Subject: Long-range camera quadcopter, 500 a year

Hello,

We equip aerial film crews, and want our own quadcopter, flown through video goggles. It is a premium product: picture and reliability count for more than price. Your works and its suppliers cover machining, sheet and tube work, casting, plastics, rubber, springs, finishing and electronics, so the choice of means is yours.

It flies on 10-inch propellers and our six-cell pack: 22.2 V, 5,600 mAh, 150 x 45 x 55 mm, 0.83 kg with its two 20 mm straps, XT90 plug. Crews already own DJI goggles, so it carries the O4 Pro video unit (33.5 mm square, 13 high, M2 holes 25.5 apart). Its camera is 20 mm wide with M2 side holes 16 apart, and must tilt from level to 40 degrees up. Control is by an 868/915 MHz radio link.

It also carries a 160 g action camera on the usual two-prong foot with an M5 bolt, and feeds it 5 V at 1.5 A. That mounting must survive a 10 g landing. With the action camera level, no propeller may show in a picture 110 degrees wide.

With that camera aboard we need 15 minutes of hover with a fifth of the pack left, and thrust of at least four times the take-off weight. Without pack and action camera it may weigh 1.3 kg. With the propellers, pack, action camera and video antennas off, it must fit a case recess of 500 x 500 x 70 mm.

Crews work between -10 and +40 °C, in sun and dust with the odd splash, but not in rain. They must reach the flight electronics without tools. After a bad landing we want to see a bent part, not miss a hidden crack, and our workshop must be able to change one arm and keep the rest.

Regards,
Head of equipment

# The design

**What it has to lift**

I start with the mass. At the limit the aircraft weighs 1.3 kg, the pack 0.83 and the action camera 0.16, so 2.29 kg or 22.5 N. Four times that is 90 N, or 22.5 N a rotor. I choose a rotor that gives 31 N at full throttle, and that is the load case for each arm. The other case is the action camera at 10 g: 0.16 x 98 = 16 N at its bolt.

**Rotors, pack and a clean picture**

The discs are 254 mm across. I set the motors 261 mm apart fore and aft, which leaves 7 mm between the tips, and 321 mm apart sideways. A square of 261 would be smaller, but its discs would come within 4 mm of the centreline, at the height of the nose fairing. At 321 they stay 33 mm away.

The picture settles the nose. With the action camera level with the front motors, the discs would leave it only 75 degrees. I put its bolt 63 mm ahead of them, and the free angle from the bolt becomes 128 degrees. The price is balance. The camera moves the centre of mass forward by 160 x 193.5 / 2,140 = 14 mm. Sliding the pack back 15 mm, still under both straps, recovers 6 mm. If the empty aircraft balances midway, the front rotors then carry about 7% more than the average.

The pack could lie on top under the cover, or hang below. On top, even with its 45 mm side upright, it would lift the cover of a 28.5 mm body past 73.5 mm, over the case limit. So it hangs below, on two 2 mm rubber pads. Its straps pass through 4 mm slots and cross the floor inside the body.

**Arms that let the air through**

An arm lies in its own propeller's wash. A flat arm is simple, but bending is where a flat plate is poor. I use two upright trusses an arm, each 4 mm thick and growing from 10.5 mm at the tip to 20 at the root. Near the root the pair's chords give 2 x 2 x 8 x 9² = 2,600 mm⁴. A flat arm 30 mm wide would need 10 mm of thickness for that, and would show the air 30 mm of width instead of 8. The two trusses also spread by 19 degrees, which braces the motor sideways.

Each truss takes half the thrust. In the longer, inner one the moment at the last window is 15.5 N x 149 mm = 2,310 N mm. Over 17.9 mm between chords that is 129 N, on 8 mm² of chord: 16 MPa.

Carbon laminate of the same sizes would weigh little more than half as much. It loses on the customer's wish to see damage, since it can crack inside. I take 7075-T6 sheet, which yields near 500 MPa and bends before it parts. Trusses and plates are routed from sheet, which needs no tooling at 500 a year but asks for rounded inside corners and reliefs beside the tabs.

The trusses stand between a 3 mm bottom plate and a 3.5 mm deck, 20 mm apart. Tabs locate them in the bottom plate, and tapped 6061 posts tie them to both plates. To win back mass I pocket both plates from inside to a 0.8 mm skin, leaving full thickness at rims, ribs and screws. Each square centimetre of pocket in the bottom plate saves 0.6 g, and the outer faces stay flat.

**Motors**

Hover with everything aboard takes 5.3 N a rotor. Torque follows thrust, so of the 0.53 N m at 31 N, hover needs 0.09, against 0.25 that the motor can hold. The stator is 31 x 10 mm, wound for 900 rpm/V, and drives the propeller directly.

Stator, magnets and two 685 bearings a motor are bought. Bell and base are turned in 7075 and then milled, and the magnets sit in a steel ring 1.5 mm thick that carries their flux. The air gap is 0.2 mm, so bearing seats and ring must run true. The shaft is hardened 420 stainless, ground where it meets bearings and bell. A screw and washer under an O-ring hold the rotor down, so full thrust presses on that ring: 31 N over 19 mm of circumference. How far the rotor rises must be measured.

**A cover that opens by hand**

Screws would be lighter than a latch but need a tool. I hinge the canopy at the tail and catch it with two sprung buttons. Each tooth overlaps its catch by 1.5 mm and withdraws 2.5, which clears it by 1. A small sprung cup holds the shut canopy up against the teeth with 2.8 N, and lifts it 4 mm when both buttons are pressed. Opened to 110 degrees, it rests on a keel in the tail. An oval hatch in the deck, 48 x 118 mm, then gives access to the flight controller. The radio receiver is taped onto the deck just behind the hatch, and draws out sideways under the baffle. Down in the bay the deck would hide it, and reaching it would take tools.

The canopy is moulded in ASA, which stands sunlight. It is about 330 mm long with a 1.6 mm wall and 1 degree of draft. A mould with slides is hard to justify at 500 a year; I accept it for the finish of the largest visible piece. The small intricate pieces, such as panels, tail, latch parts and camera mount, are sintered in PA12, which needs no mould and allows undercuts. A red PA12 baffle behind the canopy's rear slots keeps splashes from flying straight in, though they can still drip off it.

**Current, heat and wiring**

The four-channel speed controller must give each motor 50 A at its peak. I allow it 10 W of loss at 90 A. A finned 6061 heat sink lies on its transistors over a soft pad, and carries the flight controller above. I estimate a rise of 45 K, still to be tested, since it depends on air moving through the bay.

The battery leads have to pass between the rear truss roots, a metal gap of 10 mm. They run one above the other between two nylon walls. The motor wires lie along the inner trusses under moulded covers. Two dipoles for the radio link sit out at the rear motors, and the video antennas at the tail, all clear of the metal plates. The action camera's outlet has its own 5 V converter and fuse. The motors' supply has no fuse, because one that blew would drop the aircraft.

**Building and repairing it**

Video unit and capacitor go onto the bottom plate first. Each arm is built complete with its motor, set into the plate and screwed from below. Tail, speed and flight controllers, nose and side panels follow, then the deck with its latches, the receiver on top of it, the canopy, and the propellers last. To change an arm, the workshop unplugs the satellite module and the receiver, takes out twelve screws to lift the deck, unsolders three motor wires, takes out two screws from below and lifts the arm out. A rear arm also has a dipole's lead to draw out. That is slower than a bolt-on arm, but the tabs stay trapped in flight.

**Check against the brief**

- Dry mass, 1.3 kg at most: not shown yet. The budget is 1,070 g; I expect about 1,150 g with the aluminium frame, but without the landing legs, which have still to be designed. The aircraft must be weighed with them.
- Thrust, four times the weight: met on paper, but for seconds only: 124 N against 21 N, or 5.9. Four motors at 50 A draw over twice the plug's 90 A rating, so the flight controller is set to cut the current back to 90 A before the plug overheats, after a time to be found by test. To be confirmed on a thrust stand.
- Hover, 15 minutes: ideal power at 21 N over four discs is 137 W. At 49% overall efficiency that is 280 W, and 80% of 124 Wh lasts 21 minutes. With 150 g of legs, and 20 W for electronics and outlet, it lasts 18. To be tested.
- Case, 500 x 500 x 70 mm: met without legs, at about 432 x 426 x 60 over dipoles and level camera; their folded place has to be worked out within the same limits.
- Picture, 110 degrees: met, 128 with the lens over the bolt. With the lens 20 mm to one side, the nearer disc still leaves 58 degrees of the 55 needed there.
- Flight camera tilt, 40 degrees: met, 0 to 45.
- Action camera at 10 g: to be tested. A side force at the bolt puts 16 x 11.2 / 22.5 = 8 MPa in one prong alone, but the camera's centre lies higher and adds bending.
- Outlet, 5 V at 1.5 A: provided, to be tested under load.
- Pack, straps, plug, video unit and radio link: met, each has its place and fixings, with 22 x 4 mm slots for the 20 mm straps and holes 25.5 mm apart for the video unit.
- Landing clear of the pack: missed. The aircraft lands on its pack, and a crushed pack can burn. Four legs under the arms must reach lower than the pack, which is up to 55 mm deep, and fold to stay within the case's 70 mm; their weight must fit in the 150 g still free. Their hinges, the lock that holds them down in a hard landing and the place where they lie folded have still to be worked out. The model that follows has no legs, and it cannot be released without them.
- Access without tools: met for the flight controller, satellite module and radio receiver; missed for the speed controller. The action camera sits in the canopy's way and must come off first, so its bolt has to turn by hand: an M5 thumb screw comes in the box, 20 mm long for the 16.7 mm over prongs and nut. Its head may be 15 mm across at most, since the canopy's top lies only 8 mm below the bolt's axis. Whether the speed controller, under its heat sink, may still need a tool is a question for the customer. If it may not, a way to free the boards by hand has to be worked out, which the model doesn't have.
- Replaceable arm: met, with fourteen screws and three soldered wires to undo, and the other arms left in place.
- Visible damage: to be tested. Trusses and plates should bend first, and from a lighter blow than carbon would need to break, but plastic pieces and hardened shafts can still crack.
- -10 to +40 °C, dust and splashes: to be tested. The bearings have shields only, and drops off the baffle's lower edge can fall on the radio receiver, which lies partly under it, and through the open hatch onto the live speed controller. Before release the baffle needs a gutter that drains clear of both, or the boards a protective coating; the model has neither.
- Premium price: not costed; the canopy's mould is the main question.

design.py (build123d, millimetres) builds the pieces and their assembly, and ends with product, the parts list, where each made piece names the folder of its shop programs. Its other words: bodies: what moves as one, the first standing still; joins: how the copies of a body hold; joints: a tree, each at 0 in the pose drawn; after: joints that move first; holds_by: the pair that keeps a setting, or hand, or load; stops: copies that meet at the end of a range; followers: pushed along until they touch; springs: their two ends; cables: drawn only; order: each copy with the way it comes from, and how far; show: about six seconds of the product at work; yearly: how many are made in a year; spec: the ratings, loads, sizes and flows of such a product; drives: what moves each axis; tools: tool points with their payload; balances: it walks, flies, swims or balances. Part 1 of 3:

FILE: design.py
"""10-inch long-range FPV quadcopter with truss arms. +x is its right side, +y its nose."""
import math
from functools import cache

from build123d import *


# ---- Rotor layout
MOTOR_X, MOTOR_Y = 160.5, 130.5
CORNERS = {"front right": (1, 1), "rear right": (1, -1), "rear left": (-1, -1), "front left": (-1, 1)}
ARM_ANGLE, ARM_SPREAD = 25.5, 9.5  # the arm's middle line from x, and each truss from that line

# ---- Body plates
PAD_T, BOTTOM_T, BAY_H, DECK_T = 2, 3, 20, 3.5
FLOOR_Z = PAD_T + BOTTOM_T
CEILING_Z = FLOOR_Z + BAY_H
DECK_Z = CEILING_Z + DECK_T
WAIST = [(23.5, 110), (30, 60), (47, 18), (47, -18), (28.5, -77)]  # half width, y
DECK_EDGE = [(15, 130), (19.5, 121), *WAIST, (22.8, -121.5)]
BOTTOM_EDGE = [(14.8, 128), (18, 122), *WAIST, (21.2, -138.5)]
HATCH_Y, HATCH_LENGTH, HATCH_WIDTH = 2, 118, 48
DECK_HOLE_Y, DECK_HOLE_D = 89, 10
STRAP_X, STRAP_SLOT = 22.5, (4, 22)  # a 20 x 2 battery strap crosses the floor over each pad, and is threaded through the side windows
VENT_Y, VENT = (92, 0), (18, 12)  # cooling air through the bottom plate
PAD_Y, PAD_SIZE, PAD_R, PAD_HOLE = 50, (36, 58), 4, 5.5  # the holes leave the screws under the pads in reach
M3_CLEAR, M2_CLEAR, M3_CORE, M2_CORE, M3_DEPTH = 3.2, 2.2, 2.5, 1.6, 8
SINK_D = {3: 6.72, 2: 4.48}  # ISO 10642 heads
RELIEF_R, TAB_PLAY = 1.1, 0.2
SKIN, RIM, PLATE_RIB, POCKET_R = 0.8, 2.5, 2, 2.1  # pockets lighten both plates from inside the bay
POCKET_MIN = 45  # mm2; smaller corners stay solid
BOSS_D, PEG_LAND_D = {3: 9, 2: 7.5}, 5  # at full thickness round screws and pegs
POCKET_END, BOTTOM_RIB_Y, DECK_RIB_Y = 94, 81, (-60, -42, 42)  # both plates stay solid from the front truss roots to the nose

# ---- Trusses; s runs from the tip to the root
TRUSS_T, TRUSS_TIP_H, TRUSS_FLAT = 4, 10.5, 22
TRUSS_OFFSET, TRUSS_OVERHANG = 18, 10  # motor axis to the truss's middle plane, and to its tip
CHORD, WEB, WINDOW_R = 2, 2.2, 0.8
TIP_HOLES, TIP_HOLE_Z, TIP_WINDOW = (5.5, 20.5), 5, (6, 5)
TAB_LENGTH = 5
TRUSSES = {
    # bays: the uprights; rises: whether the first diagonal climbs toward the root; post: the side that the root post is on
    "outer": dict(angle=ARM_ANGLE - ARM_SPREAD, side=1, length=166, full=150, bays=(31, 45, 60.5, 76, 93.5, 111, 131, 150), rises=False, post=-1),
    "inner": dict(angle=ARM_ANGLE + ARM_SPREAD, side=-1, length=185, full=160, bays=(24.5, 38, 52.5, 68, 84, 101.5, 120, 140.5, 160), rises=True, post=1),
}
KEY_WINDOW = (27.8, 3.6, 6)  # s, width and height of the small window in the outer truss
POST_LENGTH, POST_T, POST_PITCH, POST_HOLE_Z = 12, 6.5, 6, (5, 15)
ROOT_HOLE = 3.5  # from the root end
COVER_FROM, COVER_LENGTH, COVER_H, COVER_DEPTH, COVER_WALL, COVER_Z = 57, 78, 9.5, 4, 1.1, 13

# ---- Motor mount and dipole holder
MOUNT_LENGTH, MOUNT_H, MOUNT_T, MOUNT_LEG, MOUNT_HOLE_D = 26, 12, 3, 4, 8
MOTOR_Z = FLOOR_Z + MOUNT_H
HOLDER_FROM, HOLDER_TO, HOLDER_W, HOLDER_Z, HOLDER_H, HOLDER_WALL = 14, 26.5, 24, 1, 12, 1.6
HOLDER_SCREW, HOLDER_SEAT_Z, HOLDER_POST_D, HOLDER_FLOOR, HOLDER_KEY = (9.3, 0), 8.5, 8, 2.5, (2.4, 19.8, 3.5)  # a screw of its own, and a key between the mount's legs
DIPOLE_AT, DIPOLE_Z, DIPOLE_LENGTH, DIPOLE_D, JAW_REACH = 22, 7, 147, 5, 3

# ---- Motor 3110, 900 rpm/V; heights from its foot
FOOT_PCD, FOOT_W, FOOT_T, FOOT_WEB_D, FOOT_FILLET = 19, 6.4, 3.5, 17, 2.2
HUB_D, PILLAR_D, PILLAR_TOP, PILLAR_BORE = 16, 13.96, 18.5, 9.6
BEARING_BORE, BEARING_D, BEARING_W, BEARING_Z, BEARING_PRESS = 5, 11, 5, (3, 13.5), 0.014  # 685ZZ
STATOR_D, STATOR_H, STATOR_BORE, STATOR_Z, STATOR_TEETH = 31, 10, 14, 8, 12
MAGNET_COUNT, MAGNET_ARC, MAGNET_H, MAGNET_R = 14, 18, 11, (15.7, 16.6)
RING_BORE, RING_D, RING_Z, RING_H = 33.26, 36.26, 6.5, 12
RIB_W, RIB_H, SHOULDER_BORE = 2, 0.4, 32  # the ring's ribs space the magnets, and the bell's shoulder stops them
BELL_D, BELL_LIP_D, BELL_RIM_D, BELL_Z = 38, 37.2, 36.2, 6
BELL_BORE, BELL_LEAD_IN = 36.3, 0.2  # the bonded ring backs the skirt down to its lip
BELL_WAIST, BELL_ROOF, BELL_RIM, BELL_TOP, BELL_SEAT_D = 12, 20.5, 21.7, 24, 17
SPOKE_PAIRS, SPOKE_FLOOR, SPOKE_FILLET = 5, 20.3, 1.1
BELL_WINDOWS = [[(9.6, 0), (22, -19), (22, 19)], [(9.6, 14), (22, 24.5), (22, 47.5), (9.6, 58)]]  # corners as radius, degrees
SHAFT_D, SHAFT_FROM, SHAFT_TO, SHAFT_THREAD_FROM = 5, 2.2, 39.7, 30
JOURNAL_D, COLLAR_D, BELL_HOLE, SHAFT_PRESS, SHAFT_TAP, SHAFT_CENTRE = 4.99, 6.8, 5.5, 0.03, 7, 1.8
LEAD_IN = 0.3

# ---- Propeller 10 x 5 x 3
PROP_HUB_D, PROP_HUB_H, PROP_TURN = 17, 8, {1: -0.3, -1: -1}
BLADE = [  # radius; leading edge y, z; trailing edge y, z; thickness
    (6, -4.8, 6.2, 5, 1.8, 2.8), (18, -6.9, 8.8, 7.8, 1.1, 2.4), (30, -7.3, 9.9, 10.6, 0.7, 2.1), (42, -7.4, 9.8, 11.8, 0.9, 1.9),
    (60, -6.9, 9, 11.3, 1.7, 1.7), (80, -5.3, 7.6, 10.6, 2.6, 1.4), (100, -2.5, 6, 9.8, 3, 1.1), (114, 0.5, 4.9, 9.4, 3.3, 0.9),
    (123, 3, 4.3, 9.2, 3.4, 0.7), (126.7, 6.8, 3.7, 9, 3.4, 0.4)]

# ---- Nose; points are y, z
NOSE_W, CHEEK_T, CHEEK_RECESS = 23.5, 3, 0.8
CHEEK_TOP, CHEEK_BACK, CHEEK_TAB = 36.2, 110.5, (115, 122)
CHEEK_FRONT = [(190, 8.5), (198, 2.2), (208, 2.2), (215, 8.7), (215, 20.7), (200.5, CHEEK_TOP), (186.7, CHEEK_TOP), (177, DECK_Z - 0.2)]
CHEEK_PANEL = [(185, 24), (133, 24), (129, 21), (122, 20.5), (122, 10.5), (128, 7.2), (177.5, 11.3)]
CHEEK_DIMPLE = [(209.4, 4), (209.4, 14), (197, 13), (203, 4)]
CHEEK_SEAT = [(209.4, 16.2), (209.4, 23.5), (206.5, 26.2), (199, 25.2), (192.4, 20.8), (190.6, 14.8)]
CHEEK_LOUVRE, CHEEK_LOUVRE_PITCH, LOUVRES = [(154.5, 23), (151, 23), (156.5, 11.3), (160, 11.3)], 6.2, 4
CHEEK_SLIT = (211.9, 15, 2.2, 12)
MOUNT_SCREWS = [(198, 30.7), (190.7, 30.7)]
NOSE_SPACER, BLOCK_SCREWS = (183, 11.6), [(114, 11.3), (114, 18)]
SPACER_D = 5
BLOCK_LENGTH, BLOCK_BOLT, COAX_WAY = 13.5, (7, 120), (13, 7)  # the block between the cheeks is screwed to both plates at x, y
CAMERA_PIVOT, CAMERA_HOLES, CAMERA_TILT, CAMERA_W, CAMERA_PAD_T = (206.5, 7.2), 16, 45, 20, 2
PRONG_AT, PRONG_R, PRONG_T, PRONG_GAP, PRONG_HOLE = (193.5, 47.4), 7.5, 3, 3.2, 5.2  # GoPro three-prong mount; an M5 x 20 thumb screw comes in the box, its head at most 15 mm across to clear the canopy
NUT_PRONG_T, PRONG_NUT, PRONG_BLEND = 4.3, (8, 2.5), 0.6  # the right prong holds a thin M5 nut
BRIDGE_T, EAR_T, EAR_Z = 3, 5, 27.2

# ---- Canopy
WALL, DRAFT = 1.6, 1
CROWN_BLEND = 1  # the radius inside, where the flanks meet the crown
SLOPE = math.tan(math.radians(DRAFT))
CANOPY = [  # y, half width at the rim, half width and height of the crown, bulge of the flank
    (201, 14.6, 13.2, 39, 0.1), (178, 15.1, 13.1, 40.1, 0.1), (140, 19.7, 12.6, 44.4, 0.1), (98, 25.1, 12, 49.3, 0.2), (55, 30, 11.4, 54.3, 0.2),
    (15, 31, 10.6, 57.9, 0.3), (-20, 31, 10, 59.3, 0.3), (-55, 30, 8.8, 56.2, 0.5), (-90, 26.8, 6.6, 49.2, 0.9), (-127.5, 22, 3, 37.7, 1.3)]
FLARE = [(64, 28.4, 14, 45, 0.1), (18, 47, 16, 48.5, 1.2), (-18, 47, 16, 49, 1.2), (-81, 27.2, 12, 43, 0.1)]  # y, rim, knee x and z, hollow
FIN, FIN_T = [(-10, 57.9), (-30, 59.5), (-129.6, 56.2), (-125, 49.6), (-127, 37.2), (-90, 48.2), (-55, 55.2)], 2.5
FIN_BLEND = [(-55, 0.5), (-90, 1.3), (-124, 0.5)]  # y and size of the blend at the fin's root
GILLS, GILL_Y, GILL_PITCH, GILL_W, GILL_H, GILL_DROP, GILL_LEAN = 11, -22.5, (7.3, 5.2), (5, 3), (7.7, 5.3), 2.2, 2.8  # first and last
CANOPY_LOUVRE, CANOPY_LOUVRE_STEP = [(161.5, 38.7), (158.5, 38.7), (155, 31), (158, 31)], (6.3, 0.45)
FORK_Y, FORK_W, FORK_ROOT = 184, 19, 170
HINGE_Y, HINGE_Z, CANOPY_OPEN = -123, 32.7, 110
HINGE_W, KNUCKLE_R, KNUCKLE_T, HINGE_PLAY = 30, 4.1, 4, 0.3
HINGE_BAR, HINGE_UNDERCUT, HINGE_EAR_R, HINGE_EAR_T, HINGE_FILLET, HINGE_TAP = 4, 2.5, 3.6, 3, 1.6, 6
BUSH_D, BUSH_BORE, BUSH_LENGTH, BUSH_FLANGE = 3.5, 2.2, KNUCKLE_T + 2 * HINGE_PLAY, (5, 0.5)
BAFFLE_Y, BAFFLE_T, BAFFLE_GAP, BAFFLE_FOOT = (-18, -43, -68, -93), 1.4, 0.9, (-91.5, -97.5)
BAFFLE_SCREW, BAFFLE_LUG, BAFFLE_GUSSET = (18.5, -81), (7, 2), (2, 7)  # width and height of a lug, and of its gusset

# ---- Canopy latches
LATCH_Y, LATCH_X, LATCH_TRAVEL = 82, 22.5, 2.5
LATCH_SLOT = (9.6, 6)  # a round hole drawn out to pass a moulded catch
BUTTON_W, BUTTON_H, BUTTON_X, BUTTON_BACK = 14, 7.6, 29.2, 13
SPRING_X, SLIDE_PLAY, CATCH_PLAY = 5, 0.3, 0.3
LEDGE_X, TOOTH_T, TOOTH_W, TOOTH_LENGTH = 21.2, 2, 2.4, 1.8
CATCH_W, CATCH_T, CATCH_EYE, CATCH_BAR = 6.8, 2, (4.4, 2.9), 3
RAMP_ANGLE, RAMP_LAND = 26, 0.3  # of the tooth and of the catch's lead-in, from upright
RAMP = math.tan(math.radians(RAMP_ANGLE))
BUTTON_Z = CEILING_Z - SLIDE_PLAY - BUTTON_H / 2
CATCH_Z = BUTTON_Z + BUTTON_H / 2 - TOOTH_T - CATCH_PLAY
LATCH_SCREWS, LATCH_BOX = [(19.5, 10), (7.5, 5)], (44.4, 25.4, 9.8)
LATCH_SPRING = dict(wire=0.45, outer=4, active_coils=10, free_length=14, fitted_length=10.5)  # 2.8 N out, 4.7 N pressed
EJECTOR_D, EJECTOR_H, EJECTOR_WALL, EJECTOR_EARS = 7, 7.5, 1.2, (3, 12.4, 1.5)  # a sprung cup under the deck's round hole
EJECTOR_LIFT, EJECTOR_SPARE, PUSHER_D, PUSHER_BORE = 4, 0.5, 5.6, 3.6  # its travel up and down from where the shut canopy's post holds it
EJECTOR_SPRING = dict(wire=0.4, outer=4.2, active_coils=11, free_length=17, fitted_length=9.5)  # 2.8 N shut, 1.3 N lifted
EJECTOR_Z = DECK_Z - EJECTOR_LIFT
EJECTOR_SEAT_Z = EJECTOR_Z - EJECTOR_WALL - EJECTOR_SPRING["fitted_length"]

# ---- Side panels: outer face as x, y; pegs; window from y to y and its height
PANELS = {
    "front": dict(line=[(23.3, 103.5), (29, 59.8), (40, 32.7)], pegs=[(22.4, 97.6), (27.3, 63), (37, 36.3)], window=(57, 41, 13)),
    "middle": dict(line=[(44.6, 21.6), (46, 17.8), (46, -17.8), (44.6, -21.6)], pegs=[(44.3, 13.4), (44.3, -13.4)], window=None),
    "rear": dict(line=[(41.4, -32.7), (27.5, -76.8), (24.1, -103.5)], pegs=[(39.3, -34.8), (28.9, -66.5), (23.4, -96.5)], window=(-38.5, -63.5, 11)),
}
REAR_SLIT = (-75, 6.8, 12, 1.4)  # y, z, length and height
PEG_D, PEG_H, PEG_BOSS_D, PANEL_H = 1.8, 2.5, 3, BAY_H - 0.2  # the posts set the plates apart, and the panels float between them
USB_X, USB_Z, USB_T, USB_SIZE, USB_SCREW, USB_WINDOW = 40, 18.3, 1, (11, 21.6), (1, 8.2), (22.2, 17.5)

# ---- Tail
TAIL_Y, TAIL_W, TAIL_TOP, TAIL_WALL, TAIL_END, TAIL_ROOF_Y = (-112, -141.5), (45, 42), 17.7, 1.8, 2.5, -130
TAIL_SPACER, SLEEVE_D, SLEEVE_TOP, SLEEVE_PLAY = (13, -115), 8.2, 22, 0.15
XT90_Z, XT90_SHROUD, XT90_PINS, XT90_SCREWS = 10.4, (21, 10.2), 11, 32  # XT90 panel plug
SMA_AT, SMA_RISE, SMA_SPLAY, SMA_D, SMA_PITCH, SMA_FLATS, SMA_WALL = (8.4, -131.5, 22.7), 20, 8.5, 6.35, 0.706, 8, 2  # SMA, 1/4-36 UNS
STOP_Y, STOP_W, KEEL_END, KEEL_SEAT = -127.2, 4.2, -140.5, 5.5  # the keel on which the open canopy's fin rests, and its pillar
GPS_Y, GPS_SIZE, GPS_H = -109.5, 18, 6

# ---- Electronics
STACK_PITCH, STACK_HOLE, BOARD_T, GROMMET_D, GROMMET_H, NUT_H = 30.5, 4, 1.6, 6, 5, 2.4  # 30.5 mm stack pattern
ESC_SIZE, ESC_Y, FC_SIZE, BOARD_R = (46, 62), -5, (40, 40), 3
HEAT_SINK, HEAT_BASE, HEAT_FIN, HEAT_FIN_X, HEAT_BOSS = (37, 49, 4), 1.2, 1, (0, 4.2, 8.3, 12.5, 18), (6.5, 5)
HEAT_NOTCH, CUTTER_R = (20.4, 12), 1.5  # the fins stop short of the harness socket
COIL_AT, COIL_TURNS, COIL_GAP = (11, 2), (0, 90, 180), (9.5, 6)  # the coils under the flight controller, and the gap in the fins under each
GAP_PAD_T, GAP_PAD_NOTCH = 1, 7  # squeezed to 0.7 on the MOSFETs
ESC_Z = FLOOR_Z + NUT_H + (GROMMET_H - BOARD_T) / 2
HEAT_SINK_Z = FLOOR_Z + NUT_H + GROMMET_H
GROMMET_Z = (FLOOR_Z + NUT_H, HEAT_SINK_Z + HEAT_BOSS[1])
FC_Z = GROMMET_Z[1] + (GROMMET_H - BOARD_T) / 2
PHASE_X, PHASE_Y = 21, (21.4, 8.7, 2.9)  # motor pads of the speed controller, one beside each pair of MOSFETs
BATTERY_PAD, POLES = (12, -32.5), {"plus": -1, "minus": 1}  # the side of each pole is that of its XT90 pin
CAP_PADS = {"plus": (-19, -33), "minus": (-19, -28)}
WIRE_HOLES = {"battery": 3.5, "phase": 1.5, "capacitor": 1, "lead": 0.8}  # plated
PLUG_INSET, PLUG_H = 3.3, 3  # JST SH sockets: their middle from the board's edge, and their height
SOCKETS = {"video": (0, 1), "receiver": (7.9, -1), "satellite": (0, -1), "buzzer": (-7, -1)}  # on the flight controller: x, and front or rear edge
USB_CORES = {1: ("black", "black", "red", "red"), -1: ("red", "green", "white", "black")}  # to the outlet on the right and the port on the left
USB_PLUG_PITCH = {1: 1.25, -1: 1}  # at the flight controller: JST GH for the outlet, JST SH for the port
USB_WIRE_X, WIRE_PITCH = -4.3, 2
VIDEO_Y, VIDEO_SIZE, VIDEO_H, VIDEO_PITCH, VIDEO_LIFT = PAD_Y, 33.5, 13, 25.5, 4  # DJI O4 Pro air unit; the front strap passes under it
CAP_AT, CAP_D, CAP_LENGTH, CAP_RING, CAP_PITCH = (-19, -47, 15.5), 12.5, 20, 7.5, 5
BUZZER_AT, BUZZER_D, BUZZER_H = (-15.5, -77), 12, 9.5
RECEIVER_AT, RECEIVER_SIZE = (9.6, -64.5), (14, 24, 4.5)  # on the deck behind the hatch, where the open canopy uncovers it
CRADLE_EDGE, CRADLE_T = [(26.8, -60.5), (26.8, -66), (24.5, -74), (23, -92), (4.8, -95)], 1.6  # behind the rear strap
GUIDE_Y, GUIDE_W, GUIDE_WALL = (-99, -108.5), 9.6, 1.2  # lines the gap between the rear truss roots
PILOT_D = 1.7  # for 2 mm thread-forming screws
GLUE_GAP = 0.15

BASE = (Align.CENTER, Align.CENTER, Align.MIN)
TOP = (Align.CENTER, Align.CENTER, Align.MAX)
SIDES = (1, -1)
UP, DOWN = (0, 0, 1), (0, 0, -1)


# ======== Layout helpers
def polar(radius, degrees):
    return radius * math.cos(math.radians(degrees)), radius * math.sin(math.radians(degrees))


def both_sides(points):
    return [(side * x, y) for side in SIDES for x, y in points]


def symmetric(half):
    """The closed outline of a right half."""
    return [*half, *[(-x, y) for x, y in reversed(half)]]


def square(pitch, y=0):
    return [(i * pitch / 2, y + j * pitch / 2) for i in SIDES for j in SIDES]


def facing(points):
    """An outline's points, anticlockwise."""
    area = sum(a[0] * b[1] - b[0] * a[1] for a, b in zip(points, [*points[1:], points[0]]))
    return list(points) if area > 0 else list(reversed(points))


def outline(points, mode=Mode.ADD):
    return Polygon(*facing(points), align=None, mode=mode)


def relieved(corners, radius=RELIEF_R):
    """Centres of the cutter's reliefs; a corner is x, y and the two signs of its open side."""
    return [(x + 0.65 * radius * i, y + 0.65 * radius * j) for x, y, i, j in corners]


def along(point, way):
    """The place of a screw or other round part whose +z points that way."""
    return Location(Plane(origin=tuple(point), z_dir=tuple(way)))


def truss_normal(corner, kind):
    """Square to a truss, away from its partner."""
    (sx, sy), truss = corner, TRUSSES[kind]
    x, y = polar(truss["side"], truss["angle"] + 90)
    return Vector(sx * x, sy * y, 0)


def truss_point(corner, kind, s, out=0, z=FLOOR_Z):
    (sx, sy), (x, y) = corner, polar(TRUSS_OVERHANG - s, TRUSSES[kind]["angle"])
    return Vector(sx * (MOTOR_X + x), sy * (MOTOR_Y + y), z) + truss_normal(corner, kind) * (TRUSS_OFFSET + out)


def truss_way(corner, kind):
    return truss_point(corner, kind, 1) - truss_point(corner, kind, 0)


def truss_place(corner, kind):
    way = truss_way(corner, kind)
    return Location(Plane(truss_point(corner, kind, 0), x_dir=way, z_dir=way.cross(Vector(UP))))


def post_point(corner, kind, shift=0, z=FLOOR_Z):
    truss = TRUSSES[kind]
    return truss_point(corner, kind, truss["length"] - ROOT_HOLE - POST_PITCH / 2 + shift, truss["post"] * (TRUSS_T + POST_T) / 2, z)


def arm_place(corner, z):
    """On the motor's axis, +x outward along the arm."""
    (sx, sy), (x, y) = corner, polar(1, ARM_ANGLE)
    return Location(Plane((sx * MOTOR_X, sy * MOTOR_Y, z), x_dir=(sx * x, sy * y, 0), z_dir=UP))


def opened(y, z):
    """Where a point of the canopy lies when it is open."""
    arm = Vector(y - HINGE_Y, z - HINGE_Z).rotate(Axis.Z, CANOPY_OPEN)
    return Vector(HINGE_Y + arm.X, HINGE_Z + arm.Y)


def sma_plane(side):
    flat, rise = polar(1, SMA_RISE)
    back, out = polar(flat, SMA_SPLAY)
    way = Vector(side * out, -back, rise)
    return Plane((side * SMA_AT[0], *SMA_AT[1:]), x_dir=Vector(UP).cross(way), z_dir=way)


ARMS = list(CORNERS.values())
REAR_ARMS = [corner for corner in ARMS if corner[1] < 0]
ROOTS = [(corner, kind) for corner in ARMS for kind in TRUSSES]
POST_SCREWS = [tuple(post_point(corner, kind, -POST_PITCH / 2))[:2] for corner, kind in ROOTS]
OUTER_POST_Y = max(y for _, y in POST_SCREWS)
FOOT_HOLES = [polar(FOOT_PCD / 2, angle) for angle in (45, -45, 135, -135)]
PEGS = both_sides([peg for panel in PANELS.values() for peg in panel["pegs"]])
TAIL_SCREWS = both_sides([TAIL_SPACER])
LATCH_HOLES = [(x, LATCH_Y + j * y) for x, y in both_sides(LATCH_SCREWS) for j in SIDES]
BAFFLE_SCREWS = both_sides([BAFFLE_SCREW])
BLOCK_BOLTS = both_sides([BLOCK_BOLT])
CHEEK_SCREWS = [NOSE_SPACER, *BLOCK_SCREWS, *MOUNT_SCREWS]
CHEEK_SLOTS = both_sides([((NOSE_W + CHEEK_T) / 2, sum(CHEEK_TAB) / 2)])
STRAP_SLOTS = both_sides([(STRAP_X, j * PAD_Y) for j in SIDES])
TABS = [tuple(truss_point(corner, kind, TRUSSES[kind]["length"] - TAB_LENGTH / 2))[:2] for corner, kind in ROOTS]
CRADLE_SCREWS = both_sides([(VIDEO_PITCH / 2, -PAD_Y - VIDEO_PITCH / 2)])
BOTTOM_SINKS = {3: [*POST_SCREWS, *TAIL_SCREWS, *BLOCK_BOLTS, *square(STACK_PITCH)], 2: [*square(VIDEO_PITCH, VIDEO_Y), *CRADLE_SCREWS]}
DECK_SINKS = {3: [*POST_SCREWS, *BLOCK_BOLTS], 2: LATCH_HOLES}
CLEAR_D = {3: M3_CLEAR, 2: M2_CLEAR}


def truss_height(kind, s):
    return min(BAY_H, TRUSS_TIP_H + (BAY_H - TRUSS_TIP_H) * max(s - TRUSS_FLAT, 0) / (TRUSSES[kind]["full"] - TRUSS_FLAT))


def truss_holes(kind):
    return [*[(s, TIP_HOLE_Z) for s in TIP_HOLES], *[(TRUSSES[kind]["length"] - ROOT_HOLE, z) for z in POST_HOLE_Z]]


def truss(kind):
    sizes = TRUSSES[kind]
    end, tab = sizes["length"], sizes["length"] - TAB_LENGTH
    with BuildPart() as part:
        with BuildSketch():
            outline([(0, 0), (tab, 0), (tab, -BOTTOM_T), (end, -BOTTOM_T), (end, BAY_H), (sizes["full"], BAY_H), (TRUSS_FLAT, TRUSS_TIP_H), (0, TRUSS_TIP_H)])
            with Locations(*relieved([(tab, 0, -1, -1)])):
                Circle(RELIEF_R, mode=Mode.SUBTRACT)
            with Locations(*truss_holes(kind)):
                Circle(M3_CLEAR / 2, mode=Mode.SUBTRACT)
            with Locations((sum(TIP_HOLES) / 2, TIP_HOLE_Z)):
                RectangleRounded(*TIP_WINDOW, WINDOW_R, mode=Mode.SUBTRACT)
            if kind == "outer":
                with Locations((KEY_WINDOW[0], TIP_HOLE_Z)):
                    RectangleRounded(*KEY_WINDOW[1:], WINDOW_R, mode=Mode.SUBTRACT)
        extrude(amount=TRUSS_T / 2, both=True)
        with BuildSketch() as windows:
            for bay, (a, b) in enumerate(zip(sizes["bays"], sizes["bays"][1:])):
                a, b = a + WEB / 2, b - WEB / 2
                low_a, low_b = Vector(a, CHORD), Vector(b, CHORD)
                high_a, high_b = Vector(a, truss_height(kind, a) - CHORD), Vector(b, truss_height(kind, b) - CHORD)
                rises = sizes["rises"] == (bay % 2 == 0)
                start, stop, others = (low_a, high_b, (low_b, high_a)) if rises else (high_a, low_b, (low_a, high_b))
                for apex in others:
                    reach = (apex - start).cross((stop - start).normalized()).length
                    share = 1 - WEB / 2 / reach
                    outline([tuple(apex + (corner - apex) * share)[:2] for corner in (apex, start, stop)])
            fillet(windows.vertices(), WINDOW_R)
        extrude(amount=TRUSS_T, both=True, mode=Mode.SUBTRACT)
    return part.part


def make_outer_truss():
    return truss("outer")


def make_inner_truss():
    return truss("inner")


def tab_slot(length, width):
    """A slot for a tab, relieved at its corners."""
    length, width = length + TAB_PLAY, width + TAB_PLAY
    with BuildSketch() as slot:
        Rectangle(length, width)
        with Locations(*relieved([(i * length / 2, j * width / 2, -i, -j) for i in SIDES for j in SIDES])):
            Circle(RELIEF_R)
    return slot.sketch


def cross_ribs(stations, width=PLATE_RIB):
    return [((-WAIST[2][0], y), (WAIST[2][0], y), width) for y in stations]


def plate_pockets(edge, ribs, bosses, hatch=False):
    """What the rim, the seats of trusses and posts, the ribs (from, to, width) and the bosses (points by size) leave free."""
    seats = [(post_point(*root, -POST_PITCH / 2, 0), post_point(*root, POST_PITCH / 2, 0), BOSS_D[3]) for root in ROOTS]
    seats += [(truss_point(corner, kind, 0, z=0), truss_point(corner, kind, TRUSSES[kind]["length"] - TAB_LENGTH / 2, z=0), TRUSS_T + PLATE_RIB) for corner, kind in ROOTS]
    with BuildSketch() as middles:
        outline(symmetric(edge))
        offset(amount=-RIM - POCKET_R, kind=Kind.INTERSECTION)
        split(bisect_by=Plane.XZ.offset(POCKET_R - POCKET_END))
        for start, stop, width in seats + ribs:
            SlotCenterPoint((Vector(start) + Vector(stop)) / 2, stop, width + 2 * POCKET_R, mode=Mode.SUBTRACT)
        for size, points in [(PEG_LAND_D, PEGS), *[(BOSS_D[screw], points) for screw, points in bosses.items()]]:
            with Locations(*points):
                Circle(size / 2 + POCKET_R, mode=Mode.SUBTRACT)
        if hatch:
            with Locations((0, HATCH_Y)):
                Ellipse(HATCH_WIDTH / 2 + RIM + POCKET_R, HATCH_LENGTH / 2 + RIM + POCKET_R, mode=Mode.SUBTRACT)
    with BuildSketch() as pockets:
        for middle in middles.faces():
            pocket = offset(middle, POCKET_R, mode=Mode.PRIVATE)
            if pocket.area > POCKET_MIN:
                add(pocket)
    return pockets.sketch


def bottom_pockets():
    """Two long ribs take the straps' pull to the roots; cross ribs join the screws, and carry the cradle; a short rib along the middle of the tail carries the keel's pillar."""
    width, length = STRAP_SLOT
    spine = STRAP_X - (width + PLATE_RIB) / 2
    ribs = [((x, -OUTER_POST_Y), (x, OUTER_POST_Y), PLATE_RIB) for x in (spine, -spine)]
    ribs += [((x, y - (length - width) / 2), (x, y + (length - width) / 2), width + 2 * PLATE_RIB) for x, y in STRAP_SLOTS]
    ribs += cross_ribs([j * y for j in SIDES for y in (STACK_PITCH / 2, PAD_Y - VIDEO_PITCH / 2, PAD_Y + VIDEO_PITCH / 2, BOTTOM_RIB_Y)])
    ribs += [((0, -OUTER_POST_Y), (0, BOTTOM_EDGE[-1][1]), STOP_W + PLATE_RIB)]
    return plate_pockets(BOTTOM_EDGE, ribs, {**BOTTOM_SINKS, 3: BOTTOM_SINKS[3] + TABS})


def deck_pockets():
    """The deck stays flat over the latch housing."""
    ribs = cross_ribs([*DECK_RIB_Y, BAFFLE_SCREW[1], -OUTER_POST_Y]) + cross_ribs([LATCH_Y], LATCH_BOX[1])
    return plate_pockets(DECK_EDGE, ribs, {3: TAIL_SCREWS + BAFFLE_SCREWS}, hatch=True)


def make_bottom_plate():
    truss_slot, cheek_slot, pockets = tab_slot(TAB_LENGTH, TRUSS_T), tab_slot(CHEEK_T, CHEEK_TAB[1] - CHEEK_TAB[0]), bottom_pockets()
    with BuildPart() as part:
        with BuildSketch():
            outline(symmetric(BOTTOM_EDGE))
            for corner, kind in ROOTS:
                middle, way = truss_point(corner, kind, TRUSSES[kind]["length"] - TAB_LENGTH / 2, z=0), truss_way(corner, kind)
                with Locations(Location(middle, math.degrees(math.atan2(way.Y, way.X)))):
                    add(truss_slot, mode=Mode.SUBTRACT)
            with Locations(*CHEEK_SLOTS):
                add(cheek_slot, mode=Mode.SUBTRACT)
            with Locations(*STRAP_SLOTS):
                SlotOverall(STRAP_SLOT[1], STRAP_SLOT[0], rotation=90, mode=Mode.SUBTRACT)
            with Locations(*[(0, y) for y in VENT_Y]):
                RectangleRounded(*VENT, 3, mode=Mode.SUBTRACT)
            with Locations(*PEGS):
                Circle(M2_CLEAR / 2, mode=Mode.SUBTRACT)
        extrude(amount=BOTTOM_T)
        with BuildSketch(Plane.XY.offset(SKIN)):
            add(pockets)
        extrude(amount=BOTTOM_T - SKIN, mode=Mode.SUBTRACT)
        for size, points in BOTTOM_SINKS.items():
            with Locations(*[along((*point, 0), DOWN) for point in points]):
                CounterSinkHole(CLEAR_D[size] / 2, SINK_D[size] / 2, counter_sink_angle=90)
    return part.part


def make_deck():
    cheek_slot, pockets = tab_slot(CHEEK_T, CHEEK_TAB[1] - CHEEK_TAB[0]), deck_pockets()
    with BuildPart() as part:
        with BuildSketch():
            outline(symmetric(DECK_EDGE))
            with Locations((0, HATCH_Y)):
                Ellipse(HATCH_WIDTH / 2, HATCH_LENGTH / 2, mode=Mode.SUBTRACT)
            with Locations((0, DECK_HOLE_Y)):
                Circle(DECK_HOLE_D / 2, mode=Mode.SUBTRACT)
            with Locations(*both_sides([(LATCH_X, LATCH_Y)])):
                SlotOverall(*LATCH_SLOT, rotation=90, mode=Mode.SUBTRACT)
            with Locations(*CHEEK_SLOTS):
                add(cheek_slot, mode=Mode.SUBTRACT)
            with Locations(*PEGS):
                Circle(M2_CLEAR / 2, mode=Mode.SUBTRACT)
            with Locations(*TAIL_SCREWS, *BAFFLE_SCREWS):
                Circle(M3_CLEAR / 2, mode=Mode.SUBTRACT)
        extrude(amount=DECK_T)
        extrude(pockets, amount=DECK_T - SKIN, mode=Mode.SUBTRACT)
        for size, points in DECK_SINKS.items():
            with Locations(*[(*point, DECK_T) for point in points]):
                CounterSinkHole(CLEAR_D[size] / 2, SINK_D[size] / 2, counter_sink_angle=90)
    return part.part


def make_root_post():
    with BuildPart() as part:
        Box(POST_LENGTH, POST_T, BAY_H, align=BASE)
        with Locations(along((-POST_PITCH / 2, 0, BAY_H), UP), along((-POST_PITCH / 2, 0, 0), DOWN)):
            CounterBoreHole(M3_CORE / 2, 1.5, M3_DEPTH)
        with BuildSketch(Plane.XZ):
            with Locations(*[(POST_PITCH / 2, z) for z in POST_HOLE_Z]):
                Circle(1.5)
        extrude(amount=POST_T, both=True, mode=Mode.SUBTRACT)
    return part.part


def spacer(length):
    with BuildPart() as part:
        Cylinder(SPACER_D / 2, length, align=BASE)
        chamfer(part.edges().filter_by(GeomType.CIRCLE), LEAD_IN)
        with Locations(along((0, 0, length), UP), along((0, 0, 0), DOWN)):
            CounterBoreHole(M3_CORE / 2, 1.5, M3_DEPTH)
    return part.part


def make_nose_spacer():
    return spacer(NOSE_W)


def make_tail_spacer():
    return spacer(BAY_H)


def make_nose_block():
    """Its window passes the camera's sleeved lead with its plug; tumbling rounds the edges."""
    with BuildPart() as part:
        with BuildSketch(Plane.XZ.offset(-CHEEK_BACK)):
            with Locations((0, FLOOR_Z + BAY_H / 2)):
                Rectangle(NOSE_W, BAY_H)
                SlotOverall(*COAX_WAY, rotation=90, mode=Mode.SUBTRACT)
        extrude(amount=-BLOCK_LENGTH)
        with BuildSketch(Plane.YZ):
            with Locations(*BLOCK_SCREWS):
                Circle(1.5)
        extrude(amount=NOSE_W, both=True, mode=Mode.SUBTRACT)
        with Locations(*[along((*point, z), way) for point in BLOCK_BOLTS for z, way in ((CEILING_Z, UP), (FLOOR_Z, DOWN))]):
            CounterBoreHole(M3_CORE / 2, 1.5, M3_DEPTH)
    return part.part


def mount_point(s, depth, side=1):
    """On the motor mount: s from the truss's tip, depth in from the truss."""
    (x, y), (nx, ny) = polar(TRUSS_OVERHANG - s, -ARM_SPREAD), polar(TRUSS_OFFSET - TRUSS_T / 2 - depth, 90 - ARM_SPREAD)
    return x + nx, side * (y + ny)


def mount_band(start, stop, depth):
    return [mount_point(start, depth), mount_point(stop, depth), mount_point(stop, depth, -1), mount_point(start, depth, -1)]


MOUNT_NOTCH = [sum(TIP_HOLES) / 2 + side * TIP_WINDOW[0] / 2 for side in (-1, 1)]


def make_motor_mount():
    with BuildPart() as part:
        with BuildSketch():
            outline(mount_band(0, MOUNT_LENGTH, 0))
        extrude(amount=MOUNT_H)
        with BuildSketch():
            outline(mount_band(-2, MOUNT_LENGTH + 2, MOUNT_LEG))
            for side in SIDES:
                outline([mount_point(s, depth, side) for s, depth in zip(MOUNT_NOTCH + MOUNT_NOTCH[::-1], (-1, -1, MOUNT_LEG + 1, MOUNT_LEG + 1))])
        extrude(amount=MOUNT_H - MOUNT_T, mode=Mode.SUBTRACT)
        with Locations((0, 0, MOUNT_H)):
            Hole(MOUNT_HOLE_D / 2)
            with Locations(*FOOT_HOLES):
                Hole(M3_CLEAR / 2)
            with Locations(HOLDER_SCREW):
                Hole(1.5)
        for side in SIDES:
            with Locations(*[along((*mount_point(s, MOUNT_LEG / 2, side), TIP_HOLE_Z), (*polar(1, side * (90 - ARM_SPREAD)), 0)) for s in TIP_HOLES]):
                Cylinder(1.5, MOUNT_LEG + 1, mode=Mode.SUBTRACT)
    return part.part


def cover_channel():
    with BuildPart() as part:
        with BuildSketch():
            Rectangle(COVER_LENGTH + 4, COVER_H - 2 * COVER_WALL)
        extrude(amount=COVER_DEPTH - COVER_WALL, taper=DRAFT)
        fillet(part.edges().filter_by(Axis.X).group_by(Axis.Z)[-1], 0.3)
    return part.part


def make_wire_cover():
    channel = cover_channel()
    with BuildPart() as part:
        with BuildSketch():
            Rectangle(COVER_LENGTH, COVER_H)
        extrude(amount=COVER_DEPTH, taper=DRAFT)
        fillet(part.edges().filter_by(Axis.X).group_by(Axis.Z)[-1], COVER_WALL + 0.3)
        add(channel, mode=Mode.SUBTRACT)
    return part.part


def make_dipole_holder():
    """Open above and inboard: the dipole drops in with its lead, and is pushed outward under the two jaws."""
    seat, (key_t, key_w, key_h) = DIPOLE_D / 2 + GLUE_GAP, HOLDER_KEY
    low = (Align.MIN, Align.CENTER, Align.MIN)
    with BuildPart() as part:
        with Locations((HOLDER_FROM, 0, HOLDER_Z)):
            Box(HOLDER_TO - HOLDER_FROM, HOLDER_W, HOLDER_H, align=low)
        chamfer(part.edges().filter_by(Axis.Z).group_by(Axis.X)[-1], 0.8)
        with Locations((HOLDER_FROM, 0, HOLDER_Z + HOLDER_FLOOR)):
            Box(HOLDER_TO - HOLDER_FROM - HOLDER_WALL, HOLDER_W - 2 * HOLDER_WALL, HOLDER_H, align=low, mode=Mode.SUBTRACT)
        with BuildSketch(Plane.XZ):
            with Locations((DIPOLE_AT, DIPOLE_Z)):
                Circle(seat)
                Rectangle(DIPOLE_AT, 2 * seat, align=(Align.MAX, Align.CENTER))
            with Locations((DIPOLE_AT - JAW_REACH, DIPOLE_Z)):
                Rectangle(DIPOLE_AT, HOLDER_H, align=(Align.MAX, Align.MIN))
        extrude(amount=HOLDER_W, both=True, mode=Mode.SUBTRACT)
        with BuildSketch(Plane.XY.offset(HOLDER_Z)):
            outline([(x, side * width / 2) for x, side, width in ((HOLDER_SCREW[0], -1, HOLDER_POST_D), (HOLDER_FROM, -1, HOLDER_W), (HOLDER_FROM, 1, HOLDER_W), (HOLDER_SCREW[0], 1, HOLDER_POST_D))])
        extrude(amount=HOLDER_FLOOR)
        with Locations((*HOLDER_SCREW, HOLDER_Z)):
            Cylinder(HOLDER_POST_D / 2, MOTOR_Z - MOUNT_T - HOLDER_Z, align=BASE)
        with Locations((mount_point(0, MOUNT_LEG)[0] - 0.7, 0, MOTOR_Z - MOUNT_T)):
            Box(key_t, key_w, key_h, align=TOP)
        with Locations(along((*HOLDER_SCREW, HOLDER_Z), DOWN)):
            CounterBoreHole(1.7, 3, HOLDER_SEAT_Z - HOLDER_Z)
    return part.part


def make_battery_pad():
    with BuildPart() as part:
        with BuildSketch():
            RectangleRounded(*PAD_SIZE, PAD_R)
            with Locations(*square(VIDEO_PITCH)):
                Circle(PAD_HOLE / 2, mode=Mode.SUBTRACT)
        extrude(amount=PAD_T)
    return part.part


# ======== Motor
def turned(profile):
    with BuildPart() as part:
        with BuildSketch(Plane.XZ):
            outline(profile)
        revolve(axis=Axis.Z)
    return part.part


def foot_plan():
    with BuildSketch() as plan:
        Circle(FOOT_WEB_D / 2)
        for angle in (45, -45):
            SlotCenterToCenter(FOOT_PCD, FOOT_W, rotation=angle)
        fillet([v for v in plan.vertices() if abs(math.hypot(v.X, v.Y) - FOOT_WEB_D / 2) < 0.01 and min(abs(v.X), abs(v.Y)) > 0.1], FOOT_FILLET)
    return plan.sketch


def make_motor_base():
    seat, plan = (BEARING_D - BEARING_PRESS) / 2, foot_plan()
    with BuildPart() as part:
        extrude(plan, amount=FOOT_T)
        Cylinder(HUB_D / 2, STATOR_Z, align=BASE)
        Cylinder(PILLAR_D / 2, PILLAR_TOP, align=BASE)
        chamfer(part.edges().group_by(Axis.Z)[-1], LEAD_IN)
        with BuildSketch(Plane.XZ):
            lower, upper = BEARING_Z[0] + BEARING_W, BEARING_Z[1]
            outline([(0, 0), (seat + LEAD_IN, 0), (seat, LEAD_IN), (seat, lower), (PILLAR_BORE / 2, lower), (PILLAR_BORE / 2, upper), (seat, upper),
                     (seat, PILLAR_TOP - LEAD_IN), (seat + LEAD_IN, PILLAR_TOP), (0, PILLAR_TOP)])
        revolve(axis=Axis.Z, mode=Mode.SUBTRACT)
        with Locations(*[(*hole, FOOT_T) for hole in FOOT_HOLES]):
            Hole(1.5)
    return part.part


def bell_windows():
    """Five pairs of spokes stand in vees; the windows run out through the rim."""
    with BuildSketch() as windows:
        with PolarLocations(0, SPOKE_PAIRS):
            for window in BELL_WINDOWS:
                outline([polar(*corner) for corner in window])
        fillet(windows.vertices(), SPOKE_FILLET)
    return windows.sketch


def make_bell():
    windows, shoulder = bell_windows(), RING_Z + RING_H
    with BuildPart() as part:
        with BuildSketch(Plane.XZ):
            with BuildLine():
                ThreePointArc((BELL_LIP_D / 2, BELL_Z), (BELL_D / 2, BELL_WAIST), (BELL_RIM_D / 2, BELL_RIM))
                Polyline((BELL_RIM_D / 2, BELL_RIM), (BELL_SEAT_D / 2, BELL_TOP), (BELL_HOLE / 2, BELL_TOP), (BELL_HOLE / 2, BELL_ROOF), (SHOULDER_BORE / 2, BELL_ROOF),
                         (SHOULDER_BORE / 2, shoulder), (BELL_BORE / 2, shoulder), (BELL_BORE / 2, BELL_Z + BELL_LEAD_IN), (BELL_BORE / 2 + BELL_LEAD_IN, BELL_Z), (BELL_LIP_D / 2, BELL_Z))
            make_face()
        revolve(axis=Axis.Z)
        with BuildSketch(Plane.XY.offset(SPOKE_FLOOR)):
            add(windows)
        extrude(amount=BELL_TOP - SPOKE_FLOOR, mode=Mode.SUBTRACT)
    return part.part


def magnet_seats():
    with BuildSketch() as seats:
        Circle(RING_BORE / 2)
        with PolarLocations(RING_BORE / 2, MAGNET_COUNT, start_angle=180 / MAGNET_COUNT):
            Rectangle(2 * RIB_H, RIB_W, mode=Mode.SUBTRACT)
    return seats.sketch

def make_flux_ring():
    """The finished rotor is balanced with putty on the land below the magnets."""
    seats = magnet_seats()
    with BuildPart() as part:
        with BuildSketch(Plane.XY.offset(RING_Z)):
            Circle(RING_D / 2)
            add(seats, mode=Mode.SUBTRACT)
        extrude(amount=RING_H)
        chamfer(part.edges().filter_by(GeomType.CIRCLE).group_by(Axis.Z)[-1].sort_by(SortBy.RADIUS)[-1], LEAD_IN)
    return part.part


def make_motor_shaft():
    r, journal, seat, seat_top = SHAFT_D / 2, JOURNAL_D / 2, (BELL_HOLE + SHAFT_PRESS) / 2, BELL_TOP - 0.2
    with BuildPart() as part:
        with BuildSketch(Plane.XZ):
            outline([(0, SHAFT_FROM), (journal - LEAD_IN, SHAFT_FROM), (journal, SHAFT_FROM + LEAD_IN), (journal, PILLAR_TOP), (COLLAR_D / 2, PILLAR_TOP), (COLLAR_D / 2, BELL_ROOF),
                     (seat, BELL_ROOF), (seat, seat_top - 0.5), (r, seat_top), (r, SHAFT_TO - 0.5), (r - 0.5, SHAFT_TO),
                     (SHAFT_CENTRE / 2, SHAFT_TO), (0, SHAFT_TO - SHAFT_CENTRE / 2 / math.tan(math.radians(30)))])
        revolve(axis=Axis.Z)
        with BuildSketch(Plane.XZ):  # M3 for the retaining screw
            floor = SHAFT_FROM + SHAFT_TAP + 1.5
            outline([(0, SHAFT_FROM), (1.5, SHAFT_FROM), (1.5, SHAFT_FROM + SHAFT_TAP), (1.25, SHAFT_FROM + SHAFT_TAP), (1.25, floor), (0, floor + 0.75)])
        revolve(axis=Axis.Z, mode=Mode.SUBTRACT)
    return part.part


def make_magnet():
    with BuildPart() as part:
        with BuildSketch(Plane.XZ.rotated((0, 0, -MAGNET_ARC / 2))):
            with Locations((sum(MAGNET_R) / 2, RING_Z + RING_H - MAGNET_H / 2)):
                Rectangle(MAGNET_R[1] - MAGNET_R[0], MAGNET_H)
        revolve(axis=Axis.Z, revolution_arc=MAGNET_ARC)
    return part.part


@cache
def make_stator():
    with BuildPart() as part:
        with BuildSketch(Plane.XY.offset(STATOR_Z)):
            Circle(STATOR_D / 2)
            Circle(STATOR_D / 2 - 1.1, mode=Mode.SUBTRACT)
            with PolarLocations(STATOR_D / 2 - 0.5, STATOR_TEETH, start_angle=180 / STATOR_TEETH):
                Rectangle(3, 1.8, mode=Mode.SUBTRACT)
            with PolarLocations(11.5, STATOR_TEETH):
                Rectangle(6.5, 2.4)
            Circle(9)
            Circle(STATOR_BORE / 2, mode=Mode.SUBTRACT)
        extrude(amount=STATOR_H)
    return part.part


def make_winding():
    middle = STATOR_Z + STATOR_H / 2
    with BuildPart() as coil:
        with BuildSketch(Plane.YZ.offset(9.5)):
            with Locations((0, middle)):
                RectangleRounded(4.8, STATOR_H + 3.6, 1.8)
                Rectangle(2.4, STATOR_H, mode=Mode.SUBTRACT)
        extrude(amount=4.6)
    with BuildPart() as part:
        with PolarLocations(0, STATOR_TEETH):
            add(coil.part)
        with BuildSketch(Plane.XY.offset(STATOR_Z - 1.5)):  # the links between the coils
            Circle(10.8)
            Circle(9.9, mode=Mode.SUBTRACT)
        extrude(amount=1)
    return part.part


def propeller(hand):
    """hand 1 turns clockwise seen from above."""
    with BuildPart() as blade:
        for r, lead_y, lead_z, trail_y, trail_z, thick in BLADE:
            lead, trail = Vector(hand * lead_y, lead_z), Vector(hand * trail_y, trail_z)
            chord = trail - lead
            lift = Vector(-chord.Y, chord.X).normalized() * hand * thick
            with BuildSketch(Plane.YZ.offset(r)):
                with BuildLine():
                    Spline(*[lead + chord * t + lift * h for t, h in ((0, 0), (0.08, 0.42), (0.32, 0.75), (0.68, 0.55), (1, 0))])
                    Spline(*[lead + chord * t + lift * h for t, h in ((0, 0), (0.08, -0.24), (0.32, -0.25), (0.68, -0.13), (1, 0))])
                make_face()
        loft()
    with BuildPart() as part:
        Cylinder(PROP_HUB_D / 2, PROP_HUB_H, align=BASE)
        with PolarLocations(0, 3):
            add(blade.part)
        with Locations((0, 0, PROP_HUB_H)):
            Hole(SHAFT_D / 2 + 0.03)
    return part.part


# ======== Nose
def camera_slot():
    """The arc that the camera's clamp screw runs in; its ends are the stops."""
    short = math.degrees((M2_CLEAR - 2) / 2 / CAMERA_HOLES)
    with BuildSketch() as slot:
        with BuildLine(mode=Mode.PRIVATE) as path:
            CenterArc(CAMERA_PIVOT, CAMERA_HOLES, 90 + short, CAMERA_TILT - 2 * short)
        SlotArc(path.edge(), M2_CLEAR)
    return slot.sketch


def cheek_recesses():
    with BuildSketch() as recesses:
        for recess in (CHEEK_PANEL, CHEEK_DIMPLE, CHEEK_SEAT):
            outline(recess)
        fillet(recesses.vertices(), 1.6)
    return recesses.sketch


def cheek_plan():
    (tab_back, tab_front), deck_end, floor_end = CHEEK_TAB, DECK_EDGE[0][1] + 0.2, BOTTOM_EDGE[0][1] + 0.2
    slot = camera_slot()
    with BuildSketch() as louvres:
        with Locations(*[(-k * CHEEK_LOUVRE_PITCH, 0) for k in range(LOUVRES)]):
            outline(CHEEK_LOUVRE)
        fillet(louvres.vertices(), 1.05)
    with BuildSketch() as plan:
        outline([*CHEEK_FRONT, (deck_end, DECK_Z - 0.2), (deck_end, CEILING_Z), (tab_front, CEILING_Z), (tab_front, DECK_Z - 0.2), (tab_back, DECK_Z - 0.2),
                 (tab_back, CEILING_Z), (CHEEK_BACK, CEILING_Z), (CHEEK_BACK, FLOOR_Z), (tab_back, FLOOR_Z), (tab_back, PAD_T), (tab_front, PAD_T),
                 (tab_front, FLOOR_Z), (floor_end, FLOOR_Z), (floor_end, PAD_T + 0.6)])
        with Locations(*relieved([(y, z, i, j) for z, j, end in ((CEILING_Z, 1, deck_end), (FLOOR_Z, -1, floor_end)) for y, i in ((tab_back, -1), (tab_front, 1), (end, -1))])):
            Circle(RELIEF_R, mode=Mode.SUBTRACT)
        with Locations(*CHEEK_SCREWS):
            Circle(M3_CLEAR / 2, mode=Mode.SUBTRACT)
        with Locations(CAMERA_PIVOT):
            Circle(M2_CLEAR / 2, mode=Mode.SUBTRACT)
        with Locations(CHEEK_SLIT[:2]):
            SlotOverall(CHEEK_SLIT[3], CHEEK_SLIT[2], rotation=90, mode=Mode.SUBTRACT)
        add([slot, louvres.sketch], mode=Mode.SUBTRACT)
    return plan.sketch


def make_right_cheek():
    plan, recesses = cheek_plan(), cheek_recesses()
    with BuildPart() as part:
        extrude(plan, amount=CHEEK_T)
        with BuildSketch(Plane.XY.offset(CHEEK_T)):
            add(recesses)
        extrude(amount=-CHEEK_RECESS, mode=Mode.SUBTRACT)
    return part.part


def mirrored(piece, plane):
    with BuildPart() as part:
        add(piece)
        mirror(about=plane, mode=Mode.REPLACE)
    return part.part


def make_left_cheek():
    return mirrored(make_right_cheek(), Plane.XZ)


def prong_nut_plane():
    return Plane((PRONG_T / 2 + PRONG_GAP + NUT_PRONG_T - PRONG_NUT[1], *PRONG_AT), x_dir=(0, 1, 0), z_dir=(1, 0, 0))


def make_camera_mount():
    (y, z), length = PRONG_AT, 2 * PRONG_R
    with BuildPart() as part:
        with Locations((0, y + 0.5, CHEEK_TOP)):
            Box(NOSE_W, length + 1, CHEEK_TOP - EAR_Z, align=TOP)
            with Locations((0, 0, -BRIDGE_T)):
                Box(NOSE_W - 2 * EAR_T, length + 1, CHEEK_TOP, align=TOP, mode=Mode.SUBTRACT)
        for k, thickness in ((-1, PRONG_T), (0, PRONG_T), (1, NUT_PRONG_T)):
            with BuildSketch(Plane.YZ.offset(k * (PRONG_T + PRONG_GAP) - PRONG_T / 2)):
                with Locations((y, CHEEK_TOP)):
                    Rectangle(length, z - CHEEK_TOP, align=(Align.CENTER, Align.MIN))
                with Locations(PRONG_AT):
                    Circle(PRONG_R)
            extrude(amount=thickness)
        fillet([edge for edge in part.edges() if edge.center().Z > CHEEK_TOP + 1 and edge.length > NUT_PRONG_T + 1], PRONG_BLEND)
        with Locations(prong_nut_plane()):
            Hole(PRONG_HOLE / 2, NOSE_W)
        with BuildSketch(prong_nut_plane()):
            RegularPolygon((PRONG_NUT[0] + GLUE_GAP) / 2, 6, major_radius=False)
        extrude(amount=PRONG_NUT[1], mode=Mode.SUBTRACT)
        with BuildSketch(Plane.YZ):  # for M3 heat-set inserts
            with Locations(*MOUNT_SCREWS):
                Circle(2)
        extrude(amount=NOSE_W, both=True, mode=Mode.SUBTRACT)
    return part.part


def make_camera_pad():
    with BuildPart() as part:
        with BuildSketch():
            with Locations((0, CAMERA_HOLES / 2)):
                SlotCenterToCenter(CAMERA_HOLES, 6.5, rotation=90)
            with Locations((0, 0), (0, CAMERA_HOLES)):
                Circle(M2_CLEAR / 2, mode=Mode.SUBTRACT)
        extrude(amount=CAMERA_PAD_T)
    return part.part


def lens_plane(ahead):
    return Plane((0, ahead, CAMERA_HOLES / 2), x_dir=(1, 0, 0), z_dir=(0, 1, 0))


def make_camera():
    with BuildPart() as part:
        with BuildSketch(lens_plane(-4)):
            RectangleRounded(CAMERA_W, 21.4, 1.2)
        extrude(amount=8.5)
        chamfer(part.faces().sort_by(Axis.Y)[0].edges() + part.faces().sort_by(Axis.Y)[-1].edges(), 1)
        with BuildSketch(lens_plane(-8)):
            RectangleRounded(16, 15, 2)
        extrude(amount=4)
        with BuildSketch(lens_plane(4.5)):
            Circle(8.3)
        extrude(amount=10)
        with BuildSketch(lens_plane(14.5)):
            RegularPolygon(CAMERA_W / 2, 8, major_radius=False, rotation=22.5)
        extrude(amount=3.5)
        chamfer(part.faces().sort_by(Axis.Y)[-1].edges(), 0.5)
        with BuildSketch(lens_plane(15)):
            Circle(8.6)
        extrude(amount=3, mode=Mode.SUBTRACT)
        with Locations(*[along((side * CAMERA_W / 2, 0, z), (side, 0, 0)) for side in SIDES for z in (0, CAMERA_HOLES)]):
            Cylinder(1, 3.2, align=TOP, mode=Mode.SUBTRACT)
    return part.part


def make_lens():
    with BuildPart() as part:
        with BuildSketch(Plane.XZ):
            with BuildLine():
                Polyline((0, 3), (0, 0), (8.5, 0), (8.5, 2.4), (7.6, 2.4), (7, 1.6), (5.5, 1.6), (5.2, 2.1), (4.6, 2.1), (4.3, 1.8), (3.6, 1.8))
                ThreePointArc((3.6, 1.8), (1.9, 2.7), (0, 3))
            make_face()
        revolve(axis=Axis.Z)
    return part.part


# ======== Canopy, moulded in ASA; its hinge, in aluminium; baffle and latches, in laser-sintered nylon
def canopy_row(y):
    for a, b in zip(CANOPY, CANOPY[1:]):
        if y >= b[0]:
            return [u + (v - u) * (y - a[0]) / (b[0] - a[0]) for u, v in zip(a, b)]


def flank_x(y, z, inset):
    """The canopy's half width at a height, inset from its skin."""
    _, rim, crown, top, _ = canopy_row(y)
    lean = (rim - crown) / (top - DECK_Z)
    return rim - lean * (z - DECK_Z) - inset * math.hypot(1, lean)


def shell_section(y, rim, crown, top, bulge, wall, lip, blend=0):
    """A section of the skin, or with a wall of the room under it."""
    low, high = Vector(rim, DECK_Z + lip), Vector(crown, top)
    lean = (rim - crown) / (top - low.Y)
    if wall:
        low, high = low - Vector(wall * math.hypot(1, lean), 0), high - Vector(wall * (math.hypot(1, lean) - lean), wall)
    middle = (low + high) / 2 + Vector(1, lean).normalized() * bulge
    foot = Vector(low.X, DECK_Z - wall)
    with BuildSketch(Plane.XZ.offset(-y)) as section:
        with BuildLine():
            for side in SIDES:
                Line((side * foot.X, foot.Y), (side * low.X, low.Y))
                ThreePointArc(*[(side * p.X, p.Y) for p in (low, middle, high)])
            for p in (foot, high):
                Line((-p.X, p.Y), (p.X, p.Y))
        make_face()
        if blend:
            fillet(section.vertices().group_by(Axis.Y)[-1], blend)
    return section.sketch.face()


def canopy_body(wall, blend=0):
    rows = [(y + wall * ((k == 0) - (k == len(CANOPY) - 1)) / 8, *sizes) for k, (y, *sizes) in enumerate(CANOPY)]
    hull = [shell_section(*row, wall, 0.8, blend) for row in rows]
    flare = [shell_section(*row[:4], -row[4], wall, 1.1) for row in FLARE]
    with BuildPart() as part:
        loft(hull)
        loft(flare, ruled=True)
    return part.part


def gill_outlines():
    y, gills = GILL_Y, []
    for k in range(GILLS):
        pitch, width, height = (first + (last - first) * k / (GILLS - 1) for first, last in (GILL_PITCH, GILL_W, GILL_H))
        front, back = (canopy_row(at)[3] - GILL_DROP for at in (y, y - width))
        gills.append([(y, front), (y - width, back), (y - width + GILL_LEAN, back - height), (y + GILL_LEAN, front - height)])
        y -= pitch
    return gills


def hinge_plane(x=0):
    return Plane((x, HINGE_Y, HINGE_Z), x_dir=(0, 1, 0), z_dir=(1, 0, 0))


def louvre_outlines():
    return [[(y - k * CANOPY_LOUVRE_STEP[0], z + k * CANOPY_LOUVRE_STEP[1] * (z > DECK_Z + 5)) for y, z in CANOPY_LOUVRE] for k in range(LOUVRES)]


def hinge_cheek(side):
    """The drafted inner face of a knuckle; its normal points outward."""
    return Plane((side * (HINGE_W / 2 + HINGE_PLAY), HINGE_Y, HINGE_Z + HINGE_BAR / 2), z_dir=(side, 0, SLOPE))


def canopy_reliefs():
    """Room for the hinge block, the step over the cheeks, and the round heel that clears the deck."""
    with BuildPart() as part:
        with BuildSketch(hinge_plane()):
            Circle(HINGE_BAR / math.sqrt(2) + HINGE_PLAY)
            with Locations((0, HINGE_BAR / 2 + HINGE_PLAY)):
                Rectangle(8, 8, align=(Align.MAX, Align.MAX))
        extrude(amount=HINGE_W, both=True)
        for side in SIDES:
            split(bisect_by=hinge_cheek(side), keep=Keep.BOTTOM)
        with BuildSketch(Plane.YZ):
            outline([(CHEEK_FRONT[-1][0] - 1.6, DECK_Z - 1), (CHEEK_FRONT[-2][0] - 0.2, CHEEK_TOP + 0.2), (210, CHEEK_TOP + 0.2), (210, DECK_Z - 1)])
            with BuildLine():
                heel = CenterArc((HINGE_Y, HINGE_Z), HINGE_Z - DECK_Z, -90, -90)
                end = PolarLine(heel @ 1, 6, 90) @ 1
                Polyline(end, (end.X - 3, end.Y), (end.X - 3, DECK_Z - 1), (HINGE_Y, DECK_Z - 1), heel @ 0)
            make_face()
        extrude(amount=HINGE_W, both=True)
    return part.part
